We build equipment to order for police and army bomb teams, who buy one or two machines at a time and repair them in their own workshops. They need a tracked bomb disposal robot with an arm and cameras. It goes up to a suspect object in place of a person, looks at it, grips it and carries it away.

The robot travels in a van, drives over paving and rough ground, and then enters ordinary buildings. There it passes doors, climbs stairs and turns round on landings. One person must be able to prepare it for a doorway by hand, without tools. It is controlled by radio, or by cable where radio is forbidden. The operator needs a view ahead, a view from above and a view of the grip. A stop button on the vehicle must halt all driven motion whatever the software does.

| Need | Target or limit |
|---|---|
| Yearly volume | 40 |
| Mass | 400 kg at most |
| Length, arm stowed | 1,800 mm at most |
| Width | 1,200 mm at most; prepared for doors, 850 mm |
| Height, arm stowed | 1,100 mm at most |
| Turning on a landing, prepared for doors | within a 1,300 mm circle |
| Stairs, step, ditch | 40°, 350 mm, 500 mm |
| Speed on paving | 4.5 km/h at least |
| Payload at full reach | 27 kg |
| Reach to an object on the ground | 1,100 mm ahead of the chassis |
| Grip opening | 140 mm at least |
| Running time, mixed work | 3 h |
| Supply | 24 V, charged from the van |
| Weather | IP65, -20 to +50 °C |

# The design

**1. Loads that size the machine**

I size the drives at the 400 kg limit.
- Stairs at 40° need 400 × 9.81 × sin 40° = 2,520 N along the slope.
- 27 kg weighs 265 N, and at the end of a 1.5 m arm that is 398 N m before the arm's own weight.

**2. Long on stairs, short on a landing**

A fixed chassis about 1,600 long and 750 wide bridges the stair edges, but its diagonal is about 1,770, so it can't turn in 1,300. I use a short chassis with 645 between axles and four tracked arms that pivot on those axles, 409 to each idler.
- Flat, they make the vehicle about 1,610 long. Upright, with the manipulator folded, it turns in about 1,170.
- Raised 50°, with the wheels off, the underside of a tip stands 128 + 409 × sin 50° - 73 = 368 high, above the 350 step.

**3. Wheels for paving, off for doors**

Tracks alone would pass the door, but they wear on paving and give a narrow stance. Four 330 tyres carry the robot on the level and widen it to 1,090. Each comes off with one hand screw, which leaves 750.
- A cone at 12° to its axis and a pilot behind it carry the wheel's bending. A 24 hexagon carries the torque.
- The screw's thread catches only after the hexagon has entered, so a wheel can't be clamped unseated.

**4. One motor a side, at opposite ends**

A 1,500 W planetary gear motor is 240 long without its shaft and the hull is 320 wide inside, so two can't lie in line. The left motor drives one axle, the right motor an axle at the other end, and each main track turns the second axle on its side.
- The sprocket's pitch radius is 111.4. With the wheels off, the stairs need 2,520 × 0.1114 / 2 = 140 N m a side, against 150 rated and 300 peak.
- The track's cord ply is rated at 55 kN. Peak pull is 300 / 0.1114 = 2.7 kN.

**5. Track arms moved in pairs**

Four separate pivot drives would suit uneven ground better, but two more motors add 18 kg. One 250 W motor moves each pair through a chain, a cross shaft and 72:20 gears.
- The wheel's axle fills the arm's pivot, so the cross shaft lies beside it.
- Standing on all four tips, a pair needs 3,924 / 2 × 0.409 = 802 N m, against 900 rated.
- A slip clutch set to 350 N m limits the pair to 350 × 3.6 = 1,260 N m.
- Each axle turns under a standing load, which makes a loose inner ring creep. The arm's two bearings therefore grip ground k5 seats, and a nut clamps the stack.

**6. An arm that folds flat**

A push rod across a hinge can't give the elbow's 200°. I use four rotary joints of one pattern: worm gear motor, 2:1 toothed belt, and a flat hollow strain wave reducer of 160:1. The links lie side by side, so they fold past each other and the harness runs through the joints.

The links are 550 and 500. The grip lies 302 beyond the wrist, plus 150 of extension. Link masses and their centres are estimates.

| Joint | Needed at full reach | Rated |
|---|---|---|
| Shoulder | 398 + about 300 for links and hand = 698 N m | 819 N m, 1,100 peak |
| Elbow | 252 + about 105 = 357 N m | 380 N m |
| Wrist | 120 + about 10 = 130 N m | 137 N m |

With a 7:1 worm the shoulder would give 700 N m, which leaves no real reserve. Its worm is therefore 10:1. That gives 700 × 10 / 7 = 1,000 N m before the worm's higher loss, of which I use the 819 that the reducer is rated at on average. The joint slows from 8 to 5.6° a second, and its board cuts the peak current to 0.7, which keeps the peak at 1,100.

Without a hard stop, a fault could swing a gripped object round into the mast. The turntable's edges therefore meet a block on the front deck, 4° beyond the turret's 90° either way. At a lever of about 0.07 m, the turret's peak of 647 N m presses on it with 647 / 0.07 = 9,200 N. Its two M8 screws must hold that and the blow of the moving arm, which is still to be worked out.

**7. A hand that extends, rolls and grips**

A 70 ram slides in a square tube, whose shape takes the roll torque. A 1,200 N self-locking actuator moves it.
- Acetal guides shrink more than the ram. Bored 0.4 over it, they keep 0.4 - 70 × 86 × 10⁻⁶ × 40 = 0.16 of play at -20 °C.
- A self-locking screw swings two cranks, and idle links keep the fingers parallel.
- Holding 27 kg at a friction of 0.3 needs 265 / 0.6 = 442 N a finger. I estimate 600 N. That is 1.4 times the need, where a friction grip asks for 2: the jaw drive must give 884 N. No thicker motor fits the spindle, so a slower, stronger gearbox has to do it; that, the screw, links and added weight have to be worked out.

**8. Power, stop and cables**

Two 12 V, 65 Ah batteries in series stand low between the cross shafts. Their gas leaves by hoses, so it never enters the sealed hull.
- The stop button breaks the coils of the main contactor and of the brake relay. The drives lose power and the spring brakes close without software. Extension and jaws hold by their own screws.
- Fed straight from the logic supply, the camera head's pan and tilt would run on. A precharge held on would still drive extension and jaws: at 2.5 A its 4.7 ohm leaves 24 - 4.7 × 2.5 = 12 V. The brake relay therefore breaks both feeds too, each by a contact of its own, which leaves 0 V.
- The arm's bus is tied to bonded mounts, clear of the belts. Loops at the boards let the lids lift.
- One power lead and one CAN lead pass about 0.5 above the battery strap's cut edges, so they wear braided sleeves there.
- A driving camera sits in the bow, a zoom camera on a mast and a third camera over the jaws. The tether has a CAN bus of its own.

**9. Making 40 a year**

- Hull, decks, lids, turret stop and track-arm plates: laser-cut aluminium. Raw edges would cut hands, so every laser-cut plate is deburred before coating. The hull is faced and bored after welding, so the axle bores are true.
- Turret housing, upper arm and forearm: sand-cast A356 with 5 walls and 1.5° draft, milled at the joints. Die-casting tools don't suit 40 sets.
- Axles, cross shafts, pivot gears and wheel adapters: 42CrMo4, turned; gear teeth hobbed, the axles' bearing seats ground.
- Sprockets and idlers: turned 6061 with milled tooth gaps.
- Tracks: natural rubber moulded over endless steel cords, in two lengths.
- Camera housings and harness cover: printed PA12, which needs no tool.
- Bought: motors, reducers, bearings, batteries, wheels, cameras and radio.

**10. Assembly and service**

1. Weld, machine and coat the hull; fit controllers and track-arm boards.
2. Fit pivot motors, cross shafts and chains, then drive motors and axle cartridges.
3. Fit main tracks with rollers and skids, and tension them at the rear upper rollers.
4. Fit gear cases and track arms. Warm the arm bearings to 80 °C to pass them over their seats, and tighten the axle nuts when cold.
5. Fit batteries, hoses and decks.
6. Build the arm from the turret outward, threading the harness; add the camera mast and the wheels.
7. Zero the encoders; test brakes, stop circuit and loss of link.

The turret housing and link lids come off with the arm in place. The battery cover needs the arm swung aside; with flat batteries, a 24 V supply on the charging socket does that.

**11. Check against the brief**

Three changes that I call for are not in the model that follows: the stronger jaw drive, the sealed hand and a shoulder switch. All three still have to be worked out, and all hold up its release.

| Target | Verdict |
|---|---|
| 40 a year | Not shown yet: processes chosen for that number, but the hours per machine are to be added up |
| Mass 400 kg | Met by estimate: about 360 kg; to be weighed |
| Length 1,800 | Met: about 1,610 |
| Width 1,200 and 850 | Met: 1,090, and 750 without wheels |
| Preparation by hand | Met: the track arms lift the wheels off the ground, and four hand screws release them |
| Height 1,100 | Met: about 963 at the antenna |
| Turning circle 1,300 | Met: about 1,170, wheels off and track arms upright |
| Stairs 40° | To be tested: 140 of 150 N m at 400 kg, before track losses. Losses above 7% overload the motors, so their heating on a long flight has to be calculated |
| Step 350 | To be tested; the tip reaches above it |
| Ditch 500 | To be tested; the tracks bear 727 either side of the middle |
| 4.5 km/h | Met: 85 rpm × π × 0.33 m = 5.3 km/h |
| 27 kg at full reach | Missed in the grip: about 600 of 884 N a finger. Arm to be tested: 698 of 819 N m at the shoulder, 357 of 380 at the elbow and 130 of 137 at the wrist, before any weight that the jaw drive adds. Tipping at that reach isn't worked out yet |
| Reach 1,100 | Met: about 1,240 to a grip 100 above ground, front track arms upright |
| Grip 140 | Met: 163 |
| 3 h | To be tested: 1,560 Wh allows 520 W on average at most. The batteries give less at that rate and in frost, so the average draw must be estimated first |
| 24 V supply | Met, with a charger in the van: own charging socket |
| IP65 | Hull, links and camera head to be tested. Missed at the hand, whose sliding ram is only splash-proof: it needs a rod seal in the front guide, sealant round that guide, and the housing gaskets and a breather. The slip ring's screw must leave the ram's face, where it would cut the seal; the seal's drag costs some thrust |
| -20 to +50 °C | To be tested; the ram keeps its play in frost |
| Stop button | To be tested, also with the precharge and the camera's servos held on: wheels, tracks, arm, hand and camera head all lose their feed by circuit |
| Radio or cable | To be tested: radio and tether socket are fitted; how the radio is silenced on the cable is to be settled |
| Three views | Met: bow, mast and hand cameras; the grip stays within 9° of the hand camera's axis |

Other weak spots:
- Without wheels, the gear cases clear the ground by only 13. A stone can strike their walls, which are 3 thick: the blow has to be calculated, and a steel guard added if they fail.
- The turret's stop can't keep a gripped object off the mast when the arm swings over the shoulder, the way it folds. There only the joint boards bar it, by their encoders. A shoulder switch in the stop circuit must therefore bar that swing, unless the operator releases it to fold the arm.

design.py (build123d, millimetres) builds the pieces and their assembly, and ends with product, the parts list, where each made piece names the folder of its shop programs. Part 1 of 6:

FILE: design.py
"""Tracked bomb disposal robot: hull, six tracks, four wheels, a seven-motion arm and a camera mast."""
import contextlib
import functools
import math
from collections import namedtuple

from build123d import *


# Hull
HULL_Y, SIDE_T, TUB_T, TUB_BEND = 160, 10, 5, 8  # half the inner width; plates; inner bend radius
FLOOR_Z, HULL_TOP = 65, 310
NOSE_X, NOSE_CUT, NOSE_LEAN = 428, 63, 12  # chin and bow lie behind the tracks, so that these meet a step first
WELD_LAND = 5
END_BAR, MID_BAR, BAR_H = (453, 20), (193, 32), 20  # middle and width
MID_BAR_ROW, CHAIN_RELIEF = 9, (32, 8)  # the middle bars are cut away over the chains
FRONT_DECK_T, COVER_T, DECK_END, DECK_GAP = 12, 6, 468, 1
COVER_RELIEF = (64, 5)  # length and depth: the cover's edges are cut back where the rear upper rollers rise past them
GASKET_T, THIN_GASKET_T, SQUEEZE = 2, 0.5, 0.2  # the thin one lies under the front deck, where the arm's load passes
SIDE_Y = HULL_Y + SIDE_T
GASKET_GAP, THIN_GAP = GASKET_T * (1 - SQUEEZE), THIN_GASKET_T * (1 - SQUEEZE)
COVER_Z = HULL_TOP + GASKET_GAP
DECK_Z = COVER_Z + COVER_T
FRONT_DECK_Z = HULL_TOP + THIN_GAP
EDGE_Y = HULL_Y + SIDE_T / 2
END_SCREWS_X, COVER_SCREWS_X = (240, 325, 410), (-140, -50, 50, 140)
END_BAR_SCREWS_Y, MID_BAR_SCREWS_Y = (-150, -75, 0, 75, 150), (-100, -50, 0, 50, 100)
PORT_Z, PORT_D = 215, 24  # driving camera in the nose, tether socket in the tail
PANEL_X, PANEL_Z, PANEL_T, PANEL_SLOT = (-118, 164), (70, 312), 6, (95, 203, 115, 8)

# Tracks
AXLE_X, AXLE_Z = 322.5, 165
TRACK_PITCH, TRACK_W, TRACK_LAND, TRACK_BACK, TRACK_TOOTH = 25, 70, 2, 6, 5.5
CLEAT_H, CLEAT_BASE, CLEAT_TOP = 11, 22, 12
LUG_H, LUG_BASE, LUG_TOP, LUG_W, LUG_PLAY = 10, 20, 12, 10, 0.5  # a guide lug behind each cleat runs in a groove of every wheel
CORDS, CORD_D, CORD_W, PLY_TAB = 26, 1.6, 64, (8, 1)  # steel cords in the pitch line, with rubber all round them
SPROCKET_N, IDLER_N, MAIN_TEETH, SHORT_TEETH = 28, 14, 80, 54
RIM_W, SPROCKET_WEB, SPROCKET_NECK, GROOVE_D = 50, 20, 23.5, 12
MAIN_GAP, SPACER_D, SPACER_L, PLATE_T = 78, 25, 74, 8  # from the hull to its side panel; between a track arm's plates
ROLLER_D, ROLLER_X, ROLLER_L, ROLLER_PIN_D, ROLLER_ECCENTRIC = 60, 100, 67, 38, 12
FRONT_ARM_ANGLE, REAR_ARM_ANGLE, ARM_UP, ARM_DOWN = 13, 18, 90, 60
PLATE_R, TIP_R, TIP_CAP_D, TIP_CAP_T, ECCENTRIC = 111, 58, 64, 6, 3
PLATE_BORE, PLATE_PCD, PLATE_SPACERS = 78, 104, [(165, 52), (165, -52), (310, 0)]
SKID_T, SKID_X, SKID_WINDOW, SKID_RIM, SKID_GAP, SKID_SCREWS = 20, (80, 372), (190, 285), 18, 0.5, [(150, 0), (338, 0)]
MAIN_SKID, MAIN_SKID_X, MAIN_SKID_PITCH, MAIN_SKID_SUNK, MAIN_SKID_LEAD = (96, 34, 74), 184, 60, (17, 15), 5

# Axles, measured outward from the hull's middle plane
AXLE_D, COLLAR_D, SOCKET_HEX, SOCKET_PILOT = 40, 50, 24, 23
SEAT_D, SEAT_ANGLE, HEX_DEPTH, SOCKET_L = 33, 12, (46, 16), 82  # the cone in the axle's mouth; hexagon and pilot lie behind it
AXLE_START, INNER_BEARING_Y, OUTER_BEARING_Y, AXLE_END = 125, 131, 186, 372
AXLE_PITCH, RELIEF_D, RELIEF_L, NUT_TAKE_UP = 1.5, 37.7, 3, 1  # M40 x 1.5; its relief starts under the last bearing, so that the nut clamps the shortest stack too
SPLINE, SPLINE_L = (23, 28, 6), 44  # six straight splines, ISO 14: inside, outside, width
CARRIER_D, CARRIER_FLANGE, CARRIER_FLANGE_T, CARRIER_PCD = 96, 130, 12, 112
MAIN_Y = SIDE_Y + MAIN_GAP / 2
MAIN_HUB_Y = MAIN_Y + RIM_W / 2 - SPROCKET_WEB
PIVOT_BEARING_Y = MAIN_HUB_Y + SPROCKET_WEB + SPROCKET_NECK
CASE_Y, CASE_WALL, CASE_PLAY, GEAR_W = MAIN_Y + TRACK_W / 2 + 2, 3, 1, 24
GEAR_Y = CASE_Y + CASE_WALL + CASE_PLAY
CASE_RIM = GEAR_Y + GEAR_W + CASE_PLAY
INNER_PLATE_Y = CASE_RIM + CASE_WALL + CASE_PLAY
OUTER_PLATE_Y = INNER_PLATE_Y + PLATE_T + SPACER_L
SHORT_Y = OUTER_PLATE_Y - SPACER_L / 2
CAP_Y = OUTER_PLATE_Y + PLATE_T
MODULE, WHEEL_N, PINION_N, BACKLASH, CROSS_ANGLE, CROSS_D = 3, 72, 20, 0.2, 30, 30
GEAR_CENTRES = MODULE * (WHEEL_N + PINION_N) / 2
CROSS_X = AXLE_X - GEAR_CENTRES * math.cos(math.radians(CROSS_ANGLE))
CROSS_Z = AXLE_Z + GEAR_CENTRES * math.sin(math.radians(CROSS_ANGLE))
WHEEL_HUB_D, WHEEL_HOLES = 124, (164, 12, 25)  # circle, number and size of the holes that lighten the pivot wheel
PINION_Y, PINION_HUB_D, PINION_W, PINION_SET_Y, CROSS_END = 237, 44, GEAR_W + 1, 242, GEAR_Y + GEAR_W
HOUSING_SPIGOT, HOUSING_FLANGE, HOUSING_FLANGE_T, HOUSING_PCD, HOUSING_D, KEY_HOLE = 46, 100, 10, 80, 52, 3.3
CASE_TIP_GAP, CASE_BOSS, CASE_EAR, CASE_SET_ANGLE = 1.5, 68, 4.5, 60
CASE_SCREW_R, CASE_SCREW_ANGLES, CASE_LOBE_SCREW, CASE_NECK_SCREW = 117, (56, 98, 142), 38, (122, 44)  # none lies at the bottom, where stones pass

# Wheels
TYRE_D, TYRE_W, TYRE_Y, BEAD_D, RIM_D, RIM_WIDTH, RIM_T = 330, 165, 462.5, 152, 168, 127, 5
WHEEL_FACE_Y, WHEEL_PILOT, WHEEL_PCD = 470, 50, 72

# Chains ISO 606 10B-1 and gear motors
CHAIN_PITCH, CHAIN_LINKS, CHAIN_ROLLER, CHAIN_INNER, CHAIN_PLATE = 15.875, 30, 10.16, 9.65, 14.7
CHAIN_PINS = 19.6  # the width over the pins
LARGE_N, SMALL_N, SPROCKET_T, CHAIN_HUB_L, CLUTCH_L, CHAIN_SET_Z, LARGE_HUB, SMALL_HUB = 19, 13, 9.1, 28, 56, 16, 50, 45
PIVOT_CHAIN_Y, PIVOT_SLANT = 147, -77
CHAIN_SLACK = 0.4  # taken off the centres, so that no chain runs tight
MOUNT_T, MOUNT_RIM, MOUNT_EAR, MOUNT_THREAD = 10, 5, 13, 17
PIVOT_POSTS = [(-40, -40), (38, -42), (63, -31)]  # from the motor's axis, clear of its chain
BELL_D, BELL_FLOOR, BELL_THREAD = 126, 9, 15
Planetary = namedtuple("Planetary", "d gear can_d can boss shaft shaft_l pcd screw")
DRIVE_MOTOR = Planetary(114, 76, 108, 164, 52, SPLINE[1], 46, 74, 8)
PIVOT_MOTOR = Planetary(90, 105, 82, 160, 50, SPLINE[1], 42, 70, 8)
ROLL_MOTOR = Planetary(52, 78, 40, 75, 32, 12, 36, 40, 5)
JAW_MOTOR = Planetary(36, 42, 35.8, 68, 22, 8, 15, 28, 3)
DRIVE_FACE_Y, PIVOT_FACE_Y = 120, 110

# Batteries, boards and deck fittings
BATTERY, BATTERY_PLAY = (173, 260, 210), 0.25  # the largest case of BCI group 24, and the frame's play round it
BATTERY_POST_D, BATTERY_POST_Y, BATTERY_FRAME_T, STRAP_W = 16, 141, 6, 50
BATTERY_PAD_T, BATTERY_PAD_GAP = 6, 4
BATTERY_NIPPLE, BATTERY_VENT_AT, GAS_HOSE = (50, 136), (-35, -74), 6  # each battery's gas leaves the hull by a hose and a vent of its own
BRANCH_FUSES, BRANCH_FUSES_AT, DECK_FUSES_AT = (26, 56, 20), (145, 214), (-378, 110)
JOINT_BOARD, CONTROL_BOARD, BOARD_T, BOARD_INSET, BOARD_LIFT = (84, 56), (110, 66), 1.6, 4, 6
CONTROLLER, CONTROLLER_AT, PIVOT_BOARD_AT = (100, 120, 25), (68, 190), (-60, 190)
JOINT_PLUGS = {"in": (-36, 0), "on": (36, -11), "motor": (36, 9), "sensor": (21, -23)}
PIVOT_PLUGS = {"in": (-42, 0), "bus": (-39, -14), "motor": (42, 8), "brake": (37, -9), "sensor": (21, -23)}  # beside the batteries the heavy plugs lie flat
STOP_PLUGS = {"supply": (-36, 8), "stop": (-36, -11), "coil": (-22, 23), "rail": (-8, 23), "link": (22, 23), "brakes": (20, -22)}
CONTROL_PLUGS = {"supply": (-20, -27), "tether": (-49, -4), "radio": (-49, 14), "accessory": (-49, -18), "arm": (-28, 27), "speaker": (-16, 27), "link": (12, -27),
                 "camera": (50, 3), "mast": (50, -14), "bus": (39, -27)}
HAND_PLUGS = {"bus": (46, -16), "camera": (49, 4), "lamp": (33, 12), "extension": (-47, 17), "roll": (-47, 0), "jaws": (-47, -17)}
TURRET_BOARDS_AT = [(262, 124), (362, 124)]
CONTROL_AT, STOP_BOARD_AT, CONTACTOR_AT, FUSE_AT, VENT_AT = (-310, 25), (-278, 89), (-290, -55), (-375, -55), (-60, 140)
DIODE, DIODE_PITCH, DIODE_AT = (25, 38, 12), 30, (-232, -55)  # SOT-227
STOP_AT, ISOLATOR_AT, SPEAKER_AT = (-412, 125), (-335, 125), (-283, -135)
SOCKETS_AT, GLANDS_AT = {"Panel socket": (-408, -120), "Charging socket": (-368, -120)}, [(-335, -140), (-420, -30)]

# Arm
BASE_X, SHOULDER_X, SHOULDER_Z = 300, 275, 478
UPPER_L, FORE_L, FORE_DROOP = 550, 500, 4
TABLE_T, TABLE_R, UPRIGHT_T, UPRIGHT_Y, LID_T, PILOT = 20, 75, 15, -123, 10, 2
# The turntable's front and rear edges meet this block flat, 4 degrees beyond either end of the turret's range
TURRET_STOP, TURRET_STOP_T, TURRET_STOP_SCREWS = [(266.2, 84.6), (325.8, 138), (312.4, 152.9), (212, 112), (212, 88.4)], 15, [(307.4, 137.5), (238, 105)]
DRAFT, WALL, EDGE_R, BOSS_D, DOME_D, DOME_H = 1.5, 5, 20, 16, 92, 13
TURRET_R, TURRET_FRONT, TURRET_TOP, TURRET_FOOT, TURRET_HEEL = 104, 180, 52, 148, 45
UPPER_R, FORE_R = (98, 94, 1900), (78, 80, 1600)  # first barrel, second barrel, waist
TURRET_DEPTH, UPPER_DEPTH, FORE_DEPTH, UPPER_PAD = 93, 87, 84, 5
TURRET_SCREWS = [(-172, -112), (-172, 12), (-102, 44), (58, -102), (-60, -122)]
TURRET_NICHE = ((74, 34), (115, 34), 24, 11)  # a recess in the barrel's rear edge: its ends, width and depth
TURRET_BULGE, BULGE_EDGE = [(-15, -134, 16), (-15, 38, 44), (-166, 38, 44), (-166, -134, 16)], 10  # the motor's box stands proud of the barrel
UPPER_SCREWS_X, FORE_SCREWS_X = (60, 190, 325, 462), (50, 175, 300, 425)
LINK_TIES = (30, 90, 270, 330)  # at these angles a screw goes through lid and reducer's flange into the casting
TURRET_TIES, TURRET_TIE_SEAT, TURRET_TIE_BORE = (20, 80), 67, 12  # the turret's go in from outside, since the upper arm covers its upright
REDUCER_ROOM, TIE_BOSS, TIE_THREAD = 2, 18, 16
LIMITER = (11, 6.4, GASKET_GAP)  # a washer in the gasket at each screw sets its squeeze and carries the load
HARNESS_W, HARNESS_H, HARNESS_WALL, HARNESS_EAR, HARNESS_SCREWS = 36, 30, 2.5, 4, [(-26, -70), (26, -70)]
HARNESS_HOLE, HARNESS_SILL, UPRIGHT_STOCK = (26, 24, 8), 4, 1  # the upright is faced after welding
UPPER_BOARD_X, FORE_BOARD_X = 175, 150
# Hollow strain wave reducers of frame sizes 45, 40 and 32, and their worm gear motors
Reducer = namedtuple("Reducer", "size od flange pcd n screw body depth face length bore shaft out out_pcd out_screw stub stub_pcd")
R45 = Reducer(45, 195, 16, 180, 18, 6, 160, 44, 32, 85, 52, 62, 134, 100, 8, 70, 61)
R40 = Reducer(40, 175, 14, 158, 12, 6, 140, 40, 30, 79, 46, 55, 118, 88, 6, 64, 55)
R32 = Reducer(32, 147, 11, 132, 12, 5, 115, 32.5, 25, 65.5, 36, 44, 97, 72, 5, 54, 45)
Worm = namedtuple("Worm", "half high offset can_d can holes")
LARGE_WORM, SMALL_WORM = Worm(30, 54, 27, 52, 112, 36), Worm(25, 44, 20, 42, 100, 32)
BELT_PITCH, BELT_W, BELT_TEETH, BELT_LAND, PULLEY_N, MOTOR_PULLEY_N, PULLEY_T, PULLEY_RECESS = 5, 9, 100, 0.57, 52, 26, 12, 4  # HTD 5M
BELT_TOOTH, BELT_GROOVE = (1.49, 2.06), (1.6, 2.16, 0.48)  # ISO 13050 H5M: radius and height; radius, depth and radius of the tips
TENSION_HOLE, TENSION_SEAT, TENSION_SUNK = 7, 13, 4  # the motor slides 1 each way on its screws, which sets the belt
BASE_BELT_ANGLE, SHOULDER_BELT_ANGLE = -44.5, 224.5
SLEEVE_D, SLEEVE_BORE, SLEEVE_L, RING_D, READER_T, READER_R, READER_SCREWS = 30, 26, 115, 35, 8, 27, 16
SLEEVE_COLLAR, READER_GAP = (34, 3), 0.8
READER_ARM, READER_ARM_T, READER_ARM_ANGLE = 104, 4, 25
# Bonded tie mounts hold the arm's bus and the read heads' leads off the belts, and keep the joints' twist from the plugs
CABLE_MOUNTS = {"Bus mount": (18, 7), "Lead mount": (4, 3)}  # height under the cable, and the cable's diameter
CABLE_MOUNT_BASE, CABLE_MOUNT_POST, CABLE_MOUNT_INSET, CABLE_TIE = (16, 1.5), (6, 9), 10, (3.6, 1)
BUS_MOUNT_AT, BUS_LOOP_R, LEAD_MOUNTS_AT = (80, 0), 23, {"Upper arm": [(290, 44), (505, 44)], "Forearm": [(255, 28), (455, 28)]}

# Hand, measured forward from the wrist's pitch axis
BOX, BOX_WALL, BOX_R, BOX_X, STROKE, WRIST_PILOT = 100, 5, 8, (-262, 63), 150, 1
RAM_D, RAM_BORE, RAM_HEAD_D, RAM_PCD, GUIDE_L = 70, 60, 90, 80, 20
RAM_REAR, RAM_WEB, RAM_HEAD, RAM_FACE, RAM_CAP_T = -235, (-70, -60), 66, 80, 8
SPINDLE_D, SPINDLE_BORE, SPINDLE_STUB, SPINDLE_REAR, SPINDLE_FLOOR, SPINDLE_FACE = 45, 37, 25, -56, -18, 97
TOOL_FLANGE, TOOL_PCD, MOTOR_PLATE_T = 63, 50, 8  # bolt circle of ISO 9409-1-50-4-M6
GRIPPER_X, GRIPPER_FLANGE_T, GRIPPER_FRONT, GRIPPER_W, JAW_T = SPINDLE_FACE + MOTOR_PLATE_T, 22, 206, 156, 18
CRANK_PIVOT, LINK_STEP, LINK_L, LINK_W, LINK_T = (166, 42), (-16, 24), 85, 20, 6
JAW_BUSH, JAW_FLANGE, JAW_END_PLAY, JAW_PIN = (12, 14, 9), (20, 1), 0.2, (8, 30)  # bore, outside and length; across and thick; the shoulder screw
JAW_SHUT, JAW_OPEN, JAW_PITCH, JAW_NUT, WINDOW = -8, 55, 1.75, (22, 40), (136, 196, 40.4)
NUT_PIN, NUT_PIN_Y, SLIDER, SLIDER_FLANGE, FORK = (8, 32), 12, 12, (18, 0.9), ((21, 31), (39, 22))  # the fork's root and tip: from the pivot, and across
FINGER_L, PAD_T, PAD_X, VEE_X, VEE_L, VEE_DEPTH = 86, 4, (22, 84), 51, 38, 9
ACTUATOR_Z, ACTUATOR_L = -72, 256
HOOD_OUTLINE, HOOD_W, HOOD_WALL = [(-185, 0), (48, 0), (42, 100), (-30, 130), (-102, 115)], 84, 3
HOOD_SCREWS, HOOD_BOARD_X, HOOD_CAMERA_Z, HOOD_CABLE = [(x, y) for x in (-150, 30) for y in (-34, 34)], -78, 62, (0, -26)
HOOD_SNOUT, HOOD_AIM, HOOD_NICHE = (48, 12, 28), 20, (9.5, 20)  # the snout aims the camera down at the fingers
SIDE_COVER, SIDE_COVER_T, PLUG_HOLE = (120, 84), 4, 11
LEAD_BLOCK, HOOD_LEADS = (16, 26, 12), {"extension": (8, 4), "roll": (0, 4), "jaws": (-7, 3)}  # each lead's place and diameter
PLUG_LEADS = {"roll": -3, "jaws": 4}

# Camera mast and radio
POST_AT, POST_D, POST_WALL, POST_KNEE_Z, POST_BEND_R, POST_TOP_L = (-228, 125), 22, 3, 510, 90, 154
POST_LEAN, POST_SWING = 24, 30  # it leans back and outward, so that the arm rises past the camera
POST_SOCKET_H, POST_SOCKET_PCD, POST_FLANGE_T, POST_PIN_Z, POST_CLAMP_Z = 50, 46, 6.5, 18, 36
PAN_X, PAN_TOP, PAN_BOX, PAN_OFFSET, PAN_LID_T, TILT_Z = -290, 738, (140, 76, 66), 4, 8, 826
CAMERA_BOX, CAMERA_WALL, CAMERA_FRONT_T, LENS_Y = (104, 112, 96), 4, 3, 9
FOAM_T, FOAM_GAP, FOAM_STOP = 2, 1.4, 5.4  # a collar round each screw sets the squeeze of the head's gaskets
MAST_LAMP, TRUNNION_L = (44, -14, 122, 33), 22  # across, rear, front and stud; it swings outside the pan housing and inside the antenna
HUB_L, HUB_PCD, YOKE_T, YOKE_W = 7, 31, 4, 44
HUB_SET_Z, HUB_SET_SUNK, SERVO_FLAT = 4, 9, 3  # a set screw on the flat of the servo's shaft keeps each hub on
SERVO_HOLES = [(x, y) for x in (22, 38) for y in (-12, 12)]
MAST_COIL_X, MAST_COIL_D, MAST_COIL_PITCH, MAST_COIL_TURNS = -105, 30, 20, 4
MAST_AT, MAST_W, MAST_H, MAST_PLATE, BUFFER_H = (-405, 40), 70, 115, (80, 84, 12), 25
RADIO, RADIO_OFFSET, RADIO_FOOT, ANTENNA_L, STUB_ANTENNA_L = (84, 70, 62), -14, 16, 415, 115
ANTENNAS_AT = [(-25, 0), (12, 14)]

# Standard parts
PITCH = {3: 0.5, 4: 0.7, 5: 0.8, 6: 1, 8: 1.25, 10: 1.5, 12: 1.75}
CLEARANCE = {3: 3.4, 4: 4.5, 5: 5.5, 6: 6.6, 8: 9, 10: 11, 12: 13}
CAP_HEAD, HEX_KEY = {3: 5.5, 4: 7, 5: 8.5, 6: 10, 8: 13}, {3: 2.5, 4: 3, 5: 4, 6: 5, 8: 6}
BUTTON_HEAD = {3: 5.7, 4: 7.6, 5: 9.5, 6: 10.5, 8: 14}
BEARINGS = {"NUP208": (40, 80, 18), "6208": (40, 80, 18), "6008": (40, 68, 15), "6204": (20, 47, 14), "6804": (20, 32, 7), "3202": (15, 35, 15.9), "HK3024": (30, 37, 24), "RB4510": (45, 70, 10)}
SEAT_PRESS, NEEDLE_PRESS, SHAFT_PRESS = 0.02, 0.05, 0.01  # housing bores N7, R6 for a drawn cup, shafts k5
ARM_SEAT_LIMITS = (0.002, 0.013)  # 40 k5, ISO 286
CARRIER_SEAT_LIMITS = (0.009, 0.02)  # 40 m5, ground: the roller bearings' inner rings turn under a standing load, and no nut clamps them
IDLER_PRESS = 0.04  # 47 R7: the idler's outer rings turn under a standing load, and stay tight in warm aluminium
SEAT_SLIDE, SHAFT_SLIDE = 0.02, 0.02  # housing bores H7, shafts g6
O_RINGS = {"90x3": (91.2, 3, 4), "120x2": (121, 2, 2.7), "42x2": (42.8, 2, 2.7), "21x2": (21.2, 2, 2.7)}  # ISO 3601: inside as fitted, cord, width of the groove
SEALING_WASHER, SMALL_SEALING_WASHER = (14, 8.7, 1), (11, 6.7, 1)
BUSH_D, BUSH_BORE, BUSH_L, BUSH_SQUEEZE, SEAL_SQUEEZE = 18, 7, 10, 1.8, 2.8
GROMMET_D, GROMMET_BORE, GROMMET_WALL = 8, 5, 3
CIRCLIPS = {40: (37.5, 1.75, 1.85), 45: (42.5, 1.75, 1.85)}  # DIN 471: groove, ring, groove's width
BORE_CIRCLIP = (83.5, 2.5, 2.65)  # DIN 472, bore 80: the same
KEYS = {12: (4, 4, 2.5), 30: (8, 7, 4), 40: (12, 8, 5)}  # DIN 6885: width, height, depth in the shaft
KEY_ANGLES = (0, 180)
LOCK_NUT, BEARING_NUT = (6, 10, 7), (25, 15, 5)  # ISO 7040: thread, across flats, height; KM2: outside, thread, thickness
AXLE_NUT_D, AXLE_NUT_T, AXLE_NUT_FACE, AXLE_NUT_BEVEL, AXLE_NUT_SLOT = 58, 9, 50, 30, (6, 2.5)  # KM8, DIN 981; a slot's width and depth
WASHERS = {5: (10, 5.3, 1), 6: (12, 6.4, 1.6), 8: (16, 8.4, 1.6)}  # ISO 7089: outside, bore, thickness
UP = (Align.CENTER, Align.CENTER, Align.MIN)
DOWN = (Align.CENTER, Align.CENTER, Align.MAX)


# ---------------------------------------------------------------- geometry that pieces share
def polar(r, angle, centre=(0, 0)):
    return centre[0] + r * math.cos(math.radians(angle)), centre[1] + r * math.sin(math.radians(angle))


def ring_of(pcd, n, start=0, centre=(0, 0)):
    return [polar(pcd / 2, start + 360 * k / n, centre) for k in range(n)]


def corners(length, width, centre=(0, 0)):
    return [(centre[0] + i * length / 2, centre[1] + j * width / 2) for i, j in ((-1, -1), (1, -1), (1, 1), (-1, 1))]


def board_holes(board, centre=(0, 0)):
    return corners(board[0] - 2 * BOARD_INSET, board[1] - 2 * BOARD_INSET, centre)


def reader_holes(angle, centre=(0, 0)):
    return [polar(side * READER_SCREWS / 2, angle + 90, polar(READER_R, angle, centre)) for side in (-1, 1)]


def solve(function, low, high):
    """Where a rising function is zero."""
    for _ in range(50):
        low, high = ((low + high) / 2, high) if function((low + high) / 2) < 0 else (low, (low + high) / 2)
    return low


# A turned piece: where it starts on Z, then (diameter, end) steps outside and inside, and the chamfer of its edges. A cone has its first diameter as a third number.
Turned = namedtuple("Turned", "start outside inside edge", defaults=((), 0.5))


def steps(piece, inner=False):
    """(radius, z) along the outside or the bore of a turned piece, with its edges chamfered."""
    rows, z, points = piece.inside if inner else piece.outside, piece.start, []
    way, air = (-1, 1e3) if inner else (1, 0)
    ends = [(air, air), *((row[-1] if len(row) > 2 else row[0], row[0]) for row in rows), (air, air)]
    for (_, end, *_), (_, before), (first, last), (after, _) in zip(rows, ends, ends[1:], ends[2:]):
        slope = (last - first) / 2 / (end - z)
        for d, at, other, inward in ((first, z, before, 1), (last, end, after, -1)):
            c = piece.edge if d and way * (d - other) > 4 * piece.edge else 0
            points += [(d / 2 - way * c, at), (d / 2 + inward * c * slope, at + inward * c)][::inward] if c else [(d / 2, at)]
        z = end
    return list(dict.fromkeys(points))


def half_section(piece):
    bore = steps(piece, True) or [(0, piece.start), (0, piece.outside[-1][1])]
    return Plane.XZ * Face(Wire.make_polygon(steps(piece) + bore[::-1]))


def outline(points, radius=0):
    """A polygon with rounded corners; a third number is that corner's own radius."""
    with BuildSketch() as sketch:
        Polygon(*[p[:2] for p in points], align=None)
        for p in points:
            if r := p[2] if len(p) > 2 else radius:
                fillet(sketch.vertices().sort_by_distance((*p[:2], 0))[0], r)
    face = sketch.face()
    return face if face.normal_at().Z > 0 else -face


def slot(length, width):
    with BuildSketch() as sketch:
        SlotOverall(length, width)
    return sketch.sketch


def annulus(outer, bore):
    with BuildSketch() as sketch:
        Circle(outer / 2)
        Circle(bore / 2, mode=Mode.SUBTRACT)
    return sketch.sketch


def hexagon(across):
    with BuildSketch() as sketch:
        RegularPolygon(across / 2, 6, major_radius=False)
    return sketch.sketch


def on(plane, points):
    """Places on a face, given as a plane or as its height on Z."""
    plane = plane if isinstance(plane, Plane) else Plane.XY.offset(plane)
    return Locations(*[plane.location * Pos(*p) for p in points])


def under(z):
    """The underside at that height, with X and Y as seen from above when its points go through flipped()."""
    return Plane((0, 0, z), (1, 0, 0), (0, 0, -1))


def flipped(points):
    return [(x, -y) for x, y in points]


def drill(plane, points, d, depth):
    with on(plane, points):
        Cylinder(d / 2, depth, align=DOWN, mode=Mode.SUBTRACT)


def tap(plane, points, d, depth):
    """Blind threads, with the core drilled two pitches deeper."""
    drill(plane, points, d, depth)
    drill(plane, points, d - PITCH[d], depth + 2 * PITCH[d])


def countersink(plane, points, screw, depth):
    drill(plane, points, CLEARANCE[screw], depth)
    with on(plane, points):
        Cone(screw / 2, 1.12 * screw, 0.62 * screw, align=DOWN, mode=Mode.SUBTRACT)


def counterbore(plane, points, screw, depth, sunk, d=None):
    drill(plane, points, CLEARANCE[screw], depth)
    drill(plane, points, d or math.floor(CAP_HEAD[screw] + 1), sunk)


def beside(radius, z, angle=0):
    """The plane that touches a shaft along Z at that radius; its X runs along the shaft."""
    return Plane((*polar(radius, angle), z), (0, 0, 1), (*polar(1, angle), 0))


def shaft_keyways(d, z, length):
    """Two, opposite each other."""
    width, _, depth = KEYS[d]
    for angle in KEY_ANGLES:
        extrude(beside(d / 2 - depth, z, angle) * slot(length, width), d, mode=Mode.SUBTRACT)


def keyway_top(d):
    return d / 2 + KEYS[d][1] - KEYS[d][2] + 0.3


def hub_keyways(d, start, end, angles=KEY_ANGLES):
    with Locations(*[Pos(0, 0, start) * Rot(0, 0, angle) for angle in angles]):
        Box(keyway_top(d), KEYS[d][0], end - start, align=(Align.MIN, Align.CENTER, Align.MIN), mode=Mode.SUBTRACT)


def spline_section(play=0.0):
    """A splined bore, or with play its shaft; one spline lies on +X."""
    inside, outside, width = SPLINE
    with BuildSketch() as sketch:
        Circle(inside / 2 - play)
        for angle in (0, 60, 120):
            Rectangle(2 * outside, width - play, rotation=angle)
        Circle(outside / 2 - play, mode=Mode.INTERSECT)
    return sketch.sketch


def ring_groove(outer, inner, middle, width):
    extrude(Pos(0, 0, middle) * annulus(outer, inner), width / 2, both=True, mode=Mode.SUBTRACT)


def lead_in(top, points, d, edge):
    with on(top, points):
        Cone(d / 2 - edge, d / 2 + edge, 2 * edge, align=DOWN, mode=Mode.SUBTRACT)


def circlip_groove(d, z):
    """The groove that starts at z and runs up."""
    extrude(Pos(0, 0, z) * annulus(d + 2, CIRCLIPS[d][0]), CIRCLIPS[d][2], mode=Mode.SUBTRACT)


def d_section(d, play=0.0):
    """A motor shaft with its flat toward +X."""
    with BuildSketch() as sketch:
        Circle(d / 2 + play)
        with Locations((d - 1 + play, 0)):
            Rectangle(d, d, mode=Mode.SUBTRACT)
    return sketch.sketch


def gear_section(teeth):
    """Involute teeth of 20 degrees, one of them on +X."""
    pitch = MODULE * teeth / 2
    base, root, tip = pitch * math.cos(math.radians(20)), pitch - 1.25 * MODULE, pitch + MODULE
    involute = lambda r: math.tan(a := math.acos(min(base / r, 1))) - a
    half = lambda r: math.degrees((math.pi * MODULE - 2 * BACKLASH) / (4 * pitch) + involute(pitch) - involute(r))
    foot, blend = max(base, root + 0.35 * MODULE), math.degrees(0.3 * MODULE / root)
    edges = []
    for k in range(teeth):
        at = lambda r, angle: polar(r, 360 * k / teeth + angle)
        for way in (-1, 1):
            edges.append(Edge.make_three_point_arc(*(at(r, way * half(r)) for r in (foot, (foot + tip) / 2, tip))))
            edges.append(Edge.make_three_point_arc(at(foot, way * half(foot)), at(root + 0.3 * (foot - root), way * (half(foot) + 0.35 * blend)), at(root, way * (half(foot) + blend))))
        edges.append(Edge.make_three_point_arc(at(tip, -half(tip)), at(tip, 0), at(tip, half(tip))))
        edges.append(Edge.make_line(at(root, half(foot) + blend), at(root, 360 / teeth - half(foot) - blend)))
    face = Face(Wire.combine(edges)[0])
    return face if face.normal_at().Z > 0 else -face


def grooves(radius, count, width, depth):
    """The centres of a belt wheel's round tooth gaps, one of them on +X."""
    return ring_of(2 * (radius - depth) + width, count)


def pulley_section(teeth):
    """HTD grooves with rounded tips, one of them on +X."""
    groove, depth, tip = BELT_GROOVE
    rim = pitch_radius(teeth, BELT_PITCH) - BELT_LAND
    a, b = rim - depth + groove, rim - tip
    half = math.degrees(math.acos((a * a + b * b - (groove + tip) ** 2) / (2 * a * b)))
    edges = []
    for angle in (360 * k / teeth for k in range(teeth)):
        centre, flanks = Vector(polar(a, angle)), []
        for way in (-1, 1):
            pivot, crest = Vector(polar(b, angle + way * half)), Vector(polar(rim, angle + way * half))
            flanks.append(flank := centre + (pivot - centre) * (groove / (groove + tip)))
            edges.append(Edge.make_three_point_arc(flank, pivot + (flank + crest - pivot * 2).normalized() * tip, crest))
        edges.append(Edge.make_three_point_arc(flanks[0], polar(rim - depth, angle), flanks[1]))
        edges.append(Edge.make_three_point_arc(*(polar(rim, angle + turn) for turn in (half, 180 / teeth, 360 / teeth - half))))
    face = Face(Wire.combine(edges)[0])
    return face if face.normal_at().Z > 0 else -face


class Loop:
    """The pitch line of a track, belt or chain, anticlockwise round wheels (x, y, radius). One tooth lies at the angle first on the first wheel."""

    def __init__(self, wheels, pitch, first=0):
        self.wheels, self.pitch, self.first = wheels, pitch, first
        pairs = list(zip(wheels, wheels[1:] + wheels[:1]))
        self.leaves = [math.atan2(b[1] - a[1], b[0] - a[0]) - math.acos((a[2] - b[2]) / math.dist(a[:2], b[:2])) for a, b in pairs]
        self.wraps = [(self.leaves[k] - self.leaves[k - 1] + 1e-9) % math.tau * w[2] for k, w in enumerate(wheels)]
        self.runs = [math.sqrt(math.dist(a[:2], b[:2]) ** 2 - (a[2] - b[2]) ** 2) for a, b in pairs]
        self.length = sum(self.wraps) + sum(self.runs)
        self.start = (math.radians(first) - self.leaves[-1]) % math.tau * wheels[0][2]

    def point(self, s, out=0):
        """s along the line from the first tooth, and out beyond the line."""
        s = (s + self.start) % self.length
        for k, (x, y, r) in enumerate(self.wheels):
            if s <= self.wraps[k] + self.runs[k] + 1e-6:
                angle = math.degrees(self.leaves[k - 1] + min(s, self.wraps[k]) / r)
                return polar(max(s - self.wraps[k], 0), angle + 90, polar(r + out, angle, (x, y)))
            s -= self.wraps[k] + self.runs[k]

    def mesh(self, k):
        """The angle at which wheel k has a tooth gap."""
        return math.degrees(self.leaves[k - 1] + (self.start - sum(self.wraps[:k]) - sum(self.runs[:k])) % self.pitch / self.wheels[k][2])

    def edge(self, *places):
        points = [Vector(self.point(*p)) for p in places]
        straight = len(points) == 2 or (points[1] - (points[0] + points[2]) / 2).length < 0.02
        return Edge.make_line(points[0], points[-1]) if straight else Edge.make_three_point_arc(*points)

    def toothed(self, land, tooth, height=None):
        """The inner face, with round teeth."""
        edges = []
        for s in (k * self.pitch for k in range(round(self.length / self.pitch))):
            edges.append(self.edge((s - tooth, -land), (s, -land - (height or tooth)), (s + tooth, -land)))
            edges.append(self.edge((s + tooth, -land), (s + self.pitch / 2, -land), (s + self.pitch - tooth, -land)))
        return Wire(edges)


def pitch_radius(teeth, pitch):
    return teeth * pitch / math.tau


def centres(first, second, teeth, pitch):
    """The distance between two wheels that a loop of so many pitches fits."""
    return solve(lambda c: Loop([(0, 0, first), (c, 0, second)], pitch).length - teeth * pitch, first + second, 1000)


SPROCKET_R, IDLER_R = pitch_radius(SPROCKET_N, TRACK_PITCH), pitch_radius(IDLER_N, TRACK_PITCH)
TRACK_ARM_L = centres(SPROCKET_R, IDLER_R, SHORT_TEETH, TRACK_PITCH)
ROLLER_R = ROLLER_D / 2 + TRACK_TOOTH + TRACK_LAND
LOW_ROLLER_Z = AXLE_Z - SPROCKET_R + ROLLER_R
TOP_SCREW_X = ROLLER_X - ROLLER_ECCENTRIC  # the upper screws lie evenly about the middle, so one hull side serves left and right


def main_wheels(top):
    """The front upper roller hangs below its screws, so that the turret swings clear over the track; the rear one is the tensioner."""
    return [(AXLE_X, AXLE_Z, SPROCKET_R), (TOP_SCREW_X, top - ROLLER_ECCENTRIC, ROLLER_R), (-ROLLER_X, top, ROLLER_R), (-AXLE_X, AXLE_Z, SPROCKET_R)]


TOP_ROLLER_Z = solve(lambda z: Loop(main_wheels(z), TRACK_PITCH).length - MAIN_TEETH * TRACK_PITCH, 250, 350)
ROLLER_SCREWS = [(x + ROLLER_ECCENTRIC, LOW_ROLLER_Z) for x in (-ROLLER_X, ROLLER_X)] + [(x, TOP_ROLLER_Z) for x in (-TOP_SCREW_X, TOP_SCREW_X)]
ROLLER_TURNS = {-1: (0, 0, 0, 90), 1: (0, 0, 90, 180)}  # how far each pin is turned on its screws, on the right side and on the left
# Both sprockets of an axle have their keyways in line, so the teeth of all six tracks keep step.
TRACK_PHASE = (180 - REAR_ARM_ANGLE - Loop(main_wheels(TOP_ROLLER_Z), TRACK_PITCH, FRONT_ARM_ANGLE).mesh(3)) / 2 % (180 / SPROCKET_N)
MAIN_LOOP = Loop(main_wheels(TOP_ROLLER_Z), TRACK_PITCH, FRONT_ARM_ANGLE + TRACK_PHASE)
SHORT_LOOP = Loop([(0, 0, SPROCKET_R), (TRACK_ARM_L, 0, IDLER_R)], TRACK_PITCH, 180 + TRACK_PHASE)
LARGE_R, SMALL_R = pitch_radius(LARGE_N, CHAIN_PITCH), pitch_radius(SMALL_N, CHAIN_PITCH)
CHAIN_CENTRES = centres(LARGE_R, SMALL_R, CHAIN_LINKS, CHAIN_PITCH) - CHAIN_SLACK
CHAIN_WHEELS = [(0, 0, LARGE_R), (CHAIN_CENTRES, 0, SMALL_R)]
CHAIN_LOOP = Loop(CHAIN_WHEELS, Loop(CHAIN_WHEELS, CHAIN_PITCH).length / CHAIN_LINKS, 180)  # the slack is spread over all links
PULLEY_R, MOTOR_PULLEY_R = pitch_radius(PULLEY_N, BELT_PITCH), pitch_radius(MOTOR_PULLEY_N, BELT_PITCH)
BELT_CENTRES = centres(PULLEY_R, MOTOR_PULLEY_R, BELT_TEETH, BELT_PITCH)
BELT_LOOP = Loop([(0, 0, PULLEY_R), (BELT_CENTRES, 0, MOTOR_PULLEY_R)], BELT_PITCH, 180)
PIVOT_AT = polar(CHAIN_CENTRES, PIVOT_SLANT, (CROSS_X, CROSS_Z))
FLOOR_TOP = FLOOR_Z + TUB_T


def input_depth(unit):
    """From a link's lid down to the end of its reducer's input shaft."""
    return unit.flange + unit.length - unit.face - 1


def reader_depth(unit):
    return input_depth(unit) + PULLEY_T - PULLEY_RECESS + 1 + READER_T


def output_rise(unit):
    return unit.face - unit.flange


# ---------------------------------------------------------------- hull
def tub_line(out=0.0):
    """The front half of the tub's outer face, or of a line that far outside it: foot of the chin, knee, and the bow's top under the end bar."""
    lean, knee = math.radians(NOSE_LEAN), (NOSE_X, FLOOR_Z + NOSE_CUT)
    top = polar((HULL_TOP - BAR_H - TUB_T * math.sin(lean) - knee[1]) / math.cos(lean), 90 - NOSE_LEAN, knee)
    return [(NOSE_X - NOSE_CUT + out * math.tan(math.pi / 8), FLOOR_Z - out), polar(out / math.cos(math.pi / 8 - lean / 2), -(45 + NOSE_LEAN) / 2, knee), polar(out, -NOSE_LEAN, top)]


def both_ends(points):
    return list(points) + [(-p[0], *p[1:]) for p in points[::-1]]


PORT = Plane((NOSE_X + (PORT_Z - FLOOR_Z - NOSE_CUT) * math.tan(math.radians(NOSE_LEAN)), 0, PORT_Z), (0, 1, 0), (math.cos(math.radians(NOSE_LEAN)), 0, -math.sin(math.radians(NOSE_LEAN))))
BATTERY_POSTS = [(0, way * BATTERY_POST_Y) for way in (1, -1)]


def post_holes(centre=(0, 0)):
    """The posts that hold a pivot motor's plate to the hull's side, as seen on the end of the motor's shaft."""
    return [(-centre[0] - x, centre[1] + z) for x, z in PIVOT_POSTS]


def make_hull_tub():
    outer = [(*p, TUB_BEND + TUB_T) for p in tub_line()[:2]] + [tub_line()[2]]
    inner = [(*p, TUB_BEND) for p in tub_line(-TUB_T)[:2]] + [tub_line(-TUB_T)[2]]
    front = outer + inner[::-1]
    with BuildPart() as tub:
        extrude(Plane.XZ * outline(both_ends(front)), HULL_Y, both=True)
        for turn in (0, 180):
            drill(Plane(Rot(0, 0, turn) * PORT.location), [(0, 0)], PORT_D + 0.5, TUB_T)
    return tub.part


AXLES = [(end * AXLE_X, AXLE_Z) for end in (1, -1)]
CROSS_SHAFTS = [(end * CROSS_X, CROSS_Z) for end in (1, -1)]
BELL_HOLES, CARRIER_HOLES = (ring_of(CARRIER_PCD, 6, 0, c) for c in AXLES)  # at the driven axle the carrier's screws go on into the motor's bell
HOUSING_HOLES = [p for c in CROSS_SHAFTS for p in ring_of(HOUSING_PCD, 6, 0, c)]
MAIN_SKIDS = [(k * MAIN_SKID_X, LOW_ROLLER_Z - ROLLER_D / 2 + SKID_GAP + MAIN_SKID[1] / 2) for k in (-1, 0, 1)]
MAIN_SKID_SCREWS = [(way * MAIN_SKID_PITCH / 2, 0) for way in (1, -1)]

MAIN_SKID_HOLES = [(x + dx, z) for x, z in MAIN_SKIDS for dx, _ in MAIN_SKID_SCREWS]
PIVOT_BOARD_HOLES = board_holes(JOINT_BOARD[::-1], PIVOT_BOARD_AT)
CONTROLLER_HOLES = corners(CONTROLLER[0] - 20, CONTROLLER[1] - 12, CONTROLLER_AT)
MOUNT_HOLES = post_holes(PIVOT_AT)
BRANCH_SCREWS = [(0, way * (BRANCH_FUSES[1] / 2 - 5)) for way in (1, -1)]
BRANCH_HOLES = [(BRANCH_FUSES_AT[0], BRANCH_FUSES_AT[1] + z) for _, z in BRANCH_SCREWS]
EDGE_SCREWS_X = [*COVER_SCREWS_X, *END_SCREWS_X, *(-x for x in END_SCREWS_X)]
SIDE_EDGE = Plane((0, HULL_TOP, SIDE_T / 2), (1, 0, 0), (0, 1, 0))


def side_outline(stock=0.0):
    line = tub_line(WELD_LAND)
    return outline(both_ends([*line, (line[-1][0], HULL_TOP + stock, 0)]), TUB_BEND + TUB_T + WELD_LAND)


def make_hull_side():
    with BuildPart() as side:
        extrude(side_outline(), SIDE_T)
        for points, d in ((AXLES, CARRIER_D), (CROSS_SHAFTS, HOUSING_SPIGOT)):
            drill(SIDE_T, points, d, SIDE_T)
            lead_in(SIDE_T, points, d, 1)
        for points, d in ((CARRIER_HOLES + HOUSING_HOLES + MAIN_SKID_HOLES, 8), (CONTROLLER_HOLES, 5), (BRANCH_HOLES, 4), (PIVOT_BOARD_HOLES, 3), (ROLLER_SCREWS + BELL_HOLES, CLEARANCE[8])):
            drill(SIDE_T, points, d, SIDE_T)
        countersink(SIDE_T, MOUNT_HOLES, 8, SIDE_T)
        countersink(SIDE_T, reader_holes(90, CROSS_SHAFTS[0]), 3, SIDE_T)
        tap(SIDE_EDGE, [(x, 0) for x in EDGE_SCREWS_X], 6, 15)
    return side.part


END_BAR_HOLES, MID_BAR_HOLES = [(0, y) for y in END_BAR_SCREWS_Y], [(way * MID_BAR_ROW, y) for way in (-1, 1) for y in MID_BAR_SCREWS_Y]


def make_end_bar():
    with BuildPart() as bar:
        Box(END_BAR[1], 2 * HULL_Y, BAR_H, align=DOWN)
        tap(0, END_BAR_HOLES, 6, 15)
    return bar.part


def make_middle_bar():
    with BuildPart() as bar:
        Box(MID_BAR[1], 2 * HULL_Y, BAR_H, align=DOWN)
        with on(-BAR_H, [(0, way * (HULL_Y - CHAIN_RELIEF[0] / 2)) for way in (1, -1)]):
            Box(MID_BAR[1], *CHAIN_RELIEF, align=UP, mode=Mode.SUBTRACT)
        tap(0, MID_BAR_HOLES, 6, 15)
    return bar.part


def deck_holes(end):
    """The screws of the front deck (1), the battery cover (0) and the rear deck (-1)."""
    along = [end * x for x in END_SCREWS_X] if end else COVER_SCREWS_X
    rows = [(end * END_BAR[0], END_BAR_SCREWS_Y), (end * (MID_BAR[0] + MID_BAR_ROW), MID_BAR_SCREWS_Y)] if end else [(way * (MID_BAR[0] - MID_BAR_ROW), MID_BAR_SCREWS_Y) for way in (1, -1)]
    return [(x, way * EDGE_Y) for x in along for way in (1, -1)] + [(x, y) for x, places in rows for y in places]


def deck_outline(end):
    near, far = (end * (MID_BAR[0] + DECK_GAP / 2), end * DECK_END) if end else (DECK_GAP / 2 - MID_BAR[0], MID_BAR[0] - DECK_GAP / 2)
    width = 2 * SIDE_Y + 6
    plate = outline(corners(abs(far - near), width, ((near + far) / 2, 0)), 6)
    if end:
        return plate
    reliefs = [outline(corners(COVER_RELIEF[0], 2 * COVER_RELIEF[1], (-(ROLLER_X + TOP_SCREW_X) / 2, way * width / 2)), 3) for way in (1, -1)]
    return (plate - reliefs).face()


def motor_holes(worm, belt_angle, centre=(0, 0)):
    return corners(worm.holes, worm.holes, polar(BELT_CENTRES, belt_angle, centre))


def flange_holes(unit, ties=(), centre=(0, 0)):
    """Those by which a reducer is screwed to its lid."""
    return [p for k, p in enumerate(ring_of(unit.pcd, unit.n, 0, centre)) if 360 * k // unit.n not in ties]


def tie_holes(unit, ties, centre=(0, 0)):
    return [polar(unit.pcd / 2, angle, centre) for angle in ties]


def drive_seat(top, unit, worm, belt_angle, centre, ties=()):
    """What a lid needs for its joint: the reducer's bore and flange threads, and the motor's screws."""
    drill(top, [centre], unit.body + 0.04, top)
    drill(top, flange_holes(unit, ties, centre), unit.screw, top)
    if ties:
        countersink(top, tie_holes(unit, ties, centre), unit.screw, top)
    drill(top, motor_holes(worm, belt_angle, centre), TENSION_HOLE, top)
    drill(top, motor_holes(worm, belt_angle, centre), TENSION_SEAT, TENSION_SUNK)


READER_POST_AT = polar(READER_ARM, READER_ARM_ANGLE, (BASE_X, 0))
BATTERY_VENTS_AT = [(way * BATTERY_VENT_AT[0], way * BATTERY_VENT_AT[1]) for way in (1, -1)]


def make_front_deck():
    with BuildPart() as deck:
        extrude(deck_outline(1), FRONT_DECK_T)
        drive_seat(FRONT_DECK_T, R40, LARGE_WORM, BASE_BELT_ANGLE, (BASE_X, 0))
        countersink(FRONT_DECK_T, deck_holes(1), 6, FRONT_DECK_T)
        countersink(FRONT_DECK_T, [READER_POST_AT], 8, FRONT_DECK_T)
        drill(FRONT_DECK_T, TURRET_STOP_SCREWS, 8, FRONT_DECK_T)
        drill(FRONT_DECK_T, [p for c in TURRET_BOARDS_AT for p in board_holes(JOINT_BOARD, c)], 3, FRONT_DECK_T)
    return deck.part


def make_turret_stop():
    with BuildPart() as stop:
        extrude(outline(TURRET_STOP, 4), TURRET_STOP_T)
        countersink(TURRET_STOP_T, TURRET_STOP_SCREWS, 8, TURRET_STOP_T)
    return stop.part


def make_battery_cover():
    with BuildPart() as cover:
        extrude(deck_outline(0), COVER_T)
        drill(COVER_T, deck_holes(0), CLEARANCE[6], COVER_T)
        drill(COVER_T, [VENT_AT], 12, COVER_T)
        drill(COVER_T, BATTERY_VENTS_AT, 12.3, COVER_T)
    return cover.part


CONTACTOR_HOLES = [(CONTACTOR_AT[0] + x, CONTACTOR_AT[1]) for x in (-33, 33)]
FUSE_HOLES = [(FUSE_AT[0], FUSE_AT[1] + y) for y in (-36, 36)]
DECK_FUSE_HOLES = [(DECK_FUSES_AT[0], DECK_FUSES_AT[1] + y) for _, y in BRANCH_SCREWS]
DIODE_SCREWS = [(0, way * DIODE_PITCH / 2) for way in (1, -1)]
DIODE_HOLES = [(DIODE_AT[0], DIODE_AT[1] + y) for _, y in DIODE_SCREWS]
DECK_BOARD_HOLES = board_holes(CONTROL_BOARD, CONTROL_AT) + board_holes(JOINT_BOARD, STOP_BOARD_AT)
POST_HOLES = ring_of(POST_SOCKET_PCD, 3, 180, POST_AT)
DECK_OPENINGS = [(STOP_AT, 22.3), (ISOLATOR_AT, 22.3), (POST_AT, BUSH_D), (SPEAKER_AT, CLEARANCE[10]), *((p, PORT_D + 0.5) for p in SOCKETS_AT.values())]


def make_rear_deck():
    with BuildPart() as deck:
        extrude(deck_outline(-1), COVER_T)
        for points, d in ((deck_holes(-1), CLEARANCE[6]), (CONTACTOR_HOLES + FUSE_HOLES + POST_HOLES, 5), (DECK_FUSE_HOLES + DIODE_HOLES, 4), (DECK_BOARD_HOLES, 3), (GLANDS_AT, 12), ([MAST_AT], 8)):
            drill(COVER_T, points, d, COVER_T)
        for point, d in DECK_OPENINGS:
            drill(COVER_T, [point], d, COVER_T)
    return deck.part


def gasket(end, thickness=GASKET_T):
    near, far = (end * (MID_BAR[0] + MID_BAR[1] / 2), end * (END_BAR[0] - END_BAR[1] / 2)) if end else (MID_BAR[1] / 2 - MID_BAR[0], MID_BAR[0] - MID_BAR[1] / 2)
    with BuildPart() as seal:
        extrude(deck_outline(end), thickness)
        extrude(outline(corners(abs(far - near), 2 * HULL_Y, ((near + far) / 2, 0)), 2), thickness, mode=Mode.SUBTRACT)
        drill(thickness, deck_holes(end), CLEARANCE[6], thickness)
    return seal.part


def make_cover_gasket():
    return gasket(0)


def make_front_gasket():
    return gasket(1, THIN_GASKET_T)


def make_deck_gasket():
    return gasket(-1)


def make_side_panel():
    with BuildPart() as panel:
        extrude(outline([(PANEL_X[i], PANEL_Z[j]) for i, j in ((0, 0), (1, 0), (1, 1), (0, 1))], 12), PANEL_T)
        with BuildSketch():
            with Locations(PANEL_SLOT[:2]):
                SlotOverall(*PANEL_SLOT[2:])
        extrude(amount=PANEL_T, mode=Mode.SUBTRACT)
        drill(PANEL_T, ROLLER_SCREWS, CLEARANCE[8], PANEL_T)
    return panel.part


def bent_angle(thickness, radius, foot, height):
    """The section of an angle on the YZ plane: the upright lies behind y = 0, the foot on z = 0 runs to +Y."""
    return Plane.YZ * outline([(-thickness, 0, radius + thickness), (foot, 0), (foot, thickness), (0, thickness, radius), (0, height), (-thickness, height)])


def round_discs(discs):
    """The outline that a band takes round discs (x, y, radius), given anticlockwise."""
    band, edges = Loop(discs, 1), []
    for k, (x, y, r) in enumerate(discs):
        on_to, off, (u, v, s) = math.degrees(band.leaves[k - 1]), math.degrees(band.leaves[k]), discs[(k + 1) % len(discs)]
        edges.append(Edge.make_three_point_arc(*(polar(r, on_to + share * ((off - on_to) % 360), (x, y)) for share in (0, 0.5, 1))))
        edges.append(Edge.make_line(polar(r, off, (x, y)), polar(s, off, (u, v))))
    return Face(Wire(edges))


def mount_outline():
    """Round the motor's flange and its posts."""
    return round_discs([(0, 0, PIVOT_MOTOR.d / 2 + MOUNT_RIM), *((*p, MOUNT_EAR) for p in sorted(post_holes()))])


def make_pivot_motor_plate():
    with BuildPart() as plate:
        extrude(mount_outline(), MOUNT_T, dir=(0, 0, 1))
        drill(MOUNT_T, [(0, 0)], PIVOT_MOTOR.boss + 0.5, MOUNT_T)
        countersink(MOUNT_T, ring_of(PIVOT_MOTOR.pcd, 4, 45), PIVOT_MOTOR.screw, MOUNT_T)
        countersink(under(0), flipped(post_holes()), 8, MOUNT_T)
    return plate.part


BELL = Turned(DRIVE_FACE_Y, [(BELL_D, HULL_Y)], [(DRIVE_MOTOR.boss + 0.05, DRIVE_FACE_Y + BELL_FLOOR), (CARRIER_D, HULL_Y)])


def make_drive_motor_bell():
    with BuildPart() as bell:  # centres the motor on the bearing carrier, in line with the axle
        revolve(half_section(BELL), Axis.Z)
        countersink(DRIVE_FACE_Y + BELL_FLOOR, ring_of(DRIVE_MOTOR.pcd, 4, 45), DRIVE_MOTOR.screw, BELL_FLOOR)
        tap(HULL_Y, ring_of(CARRIER_PCD, 6), 8, BELL_THREAD)
    return bell.part


PIVOT_POST = Turned(0, [(SPACER_D, HULL_Y - PIVOT_FACE_Y - MOUNT_T)])
BATTERY_POST = Turned(0, [(BATTERY_POST_D, BATTERY[2] + BATTERY_PAD_GAP - BATTERY_FRAME_T)])


def make_battery_frame():
    with BuildPart() as frame:
        with BuildSketch():
            RectangleRounded(2 * (BATTERY[0] + BATTERY_PLAY + BATTERY_FRAME_T), 2 * BATTERY_POST_Y + 24, 8)
            RectangleRounded(2 * (BATTERY[0] + BATTERY_PLAY), BATTERY[1] + 2 * BATTERY_PLAY, 4, mode=Mode.SUBTRACT)
        extrude(amount=BATTERY_FRAME_T)
    return frame.part


def tapped_rod(piece, points=((0, 0),), depth=18):
    with BuildPart() as rod:
        revolve(half_section(piece), Axis.Z)
        tap(piece.outside[-1][1], points, 8, depth)
        tap(under(0), points, 8, depth)
    return rod.part


def make_pivot_post():
    return tapped_rod(PIVOT_POST, depth=MOUNT_THREAD)


def make_battery_post():
    with BuildPart() as post:  # welded to the frame, so that nothing stands under the hull's floor
        revolve(half_section(BATTERY_POST), Axis.Z)
        tap(BATTERY_POST.outside[0][1], [(0, 0)], 8, 18)
    return post.part


def make_battery_strap():
    with BuildPart() as strap:
        with BuildSketch():
            RectangleRounded(STRAP_W, 2 * BATTERY_POST_Y + 24, 10)
        extrude(amount=BATTERY_FRAME_T)
        drill(BATTERY_FRAME_T, BATTERY_POSTS, CLEARANCE[8], BATTERY_FRAME_T)
    return strap.part


def make_battery_pad():
    with BuildPart() as pad:  # takes up a battery's scatter in height
        extrude(outline(corners(STRAP_W / 2 - 3, BATTERY[1] - 20), 4), BATTERY_PAD_T)
    return pad.part


# ---------------------------------------------------------------- running gear
COLLAR_Y = OUTER_BEARING_Y + BEARINGS["NUP208"][2]
SLEEVE_Y = SHORT_Y - RIM_W / 2 + SPROCKET_WEB
LOOSE_BEARING_Y = OUTER_PLATE_Y - BEARINGS["6008"][2]
HEX_Y, WHEEL_THREAD = [AXLE_END - depth for depth in HEX_DEPTH], 26  # the knob's thread catches only once the hexagon has entered
HEX_CORNERS = 28


def seat_y(d):
    """Where the cone that seats a wheel's adapter has that diameter."""
    return AXLE_END + (d - SEAT_D) / 2 / math.tan(math.radians(SEAT_ANGLE))


# The track arm's inner rings turn under a standing load, so each grips a ground k5 seat; sprockets and sleeve slide on, and a nut clamps them all against the collar
RELIEF_Y = OUTER_PLATE_Y - NUT_TAKE_UP
AXLE_THREAD_Y = RELIEF_Y + RELIEF_L
ARM_SEATS = [(PIVOT_BEARING_Y, PIVOT_BEARING_Y + BEARINGS["6208"][2]), (LOOSE_BEARING_Y, RELIEF_Y)]
CARRIER_SEAT = (INNER_BEARING_Y, COLLAR_Y)  # one seat for both roller bearings and their spacer
AXLE = Turned(AXLE_START, [(AXLE_D + SHAFT_PRESS, COLLAR_Y), (COLLAR_D, MAIN_HUB_Y),
                           *(row for start, end in ARM_SEATS for row in ((AXLE_D - SHAFT_SLIDE, start), (AXLE_D + SHAFT_PRESS, end))),
                           (RELIEF_D, AXLE_THREAD_Y), (AXLE_D, AXLE_END - 1), (AXLE_D - 1, AXLE_END, AXLE_D)],
              [(SPLINE[0] - 1, AXLE_START + SPLINE_L + 4), (0, AXLE_END - SOCKET_L), (SOCKET_PILOT, HEX_Y[1]), (HEX_CORNERS, seat_y(HEX_CORNERS)), (SEAT_D, AXLE_END, HEX_CORNERS)])
AXLE_KEYS = [(AXLE_D, (MAIN_HUB_Y + PIVOT_BEARING_Y) / 2, 36), (AXLE_D, SLEEVE_Y - (SPROCKET_WEB + SPROCKET_NECK) / 2, 36)]
AXLE_GROOVE_Y = INNER_BEARING_Y - CIRCLIPS[40][2]
SEAL_Y = HULL_Y + SIDE_T / 2 - 0.5
CARRIER = Turned(INNER_BEARING_Y - 1, [(CARRIER_D - 0.1, SIDE_Y), (CARRIER_FLANGE, SIDE_Y + CARRIER_FLANGE_T), (CARRIER_D, MAIN_HUB_Y - 1)],
                 [(80 - SEAT_PRESS, INNER_BEARING_Y + BEARINGS["NUP208"][2]), (71, OUTER_BEARING_Y), (80 - SEAT_PRESS, MAIN_HUB_Y - 1)])
# The sprocket's open side lies on z = 0
SPROCKET = Turned(0, [(2 * (SPROCKET_R - TRACK_LAND), RIM_W), (56, RIM_W + SPROCKET_NECK - 2), (48, RIM_W + SPROCKET_NECK)], [(188, RIM_W - SPROCKET_WEB), (AXLE_D + 0.06, RIM_W + SPROCKET_NECK)])
AXLE_SLEEVE = Turned(0, [(48, LOOSE_BEARING_Y - SLEEVE_Y)], [(AXLE_D + 0.2, LOOSE_BEARING_Y - SLEEVE_Y)])
BEARING_SPACER_L = OUTER_BEARING_Y - INNER_BEARING_Y - BEARINGS["NUP208"][2]
BEARING_SPACER = Turned(0, [(48, BEARING_SPACER_L)], [(AXLE_D + 0.2, BEARING_SPACER_L)])
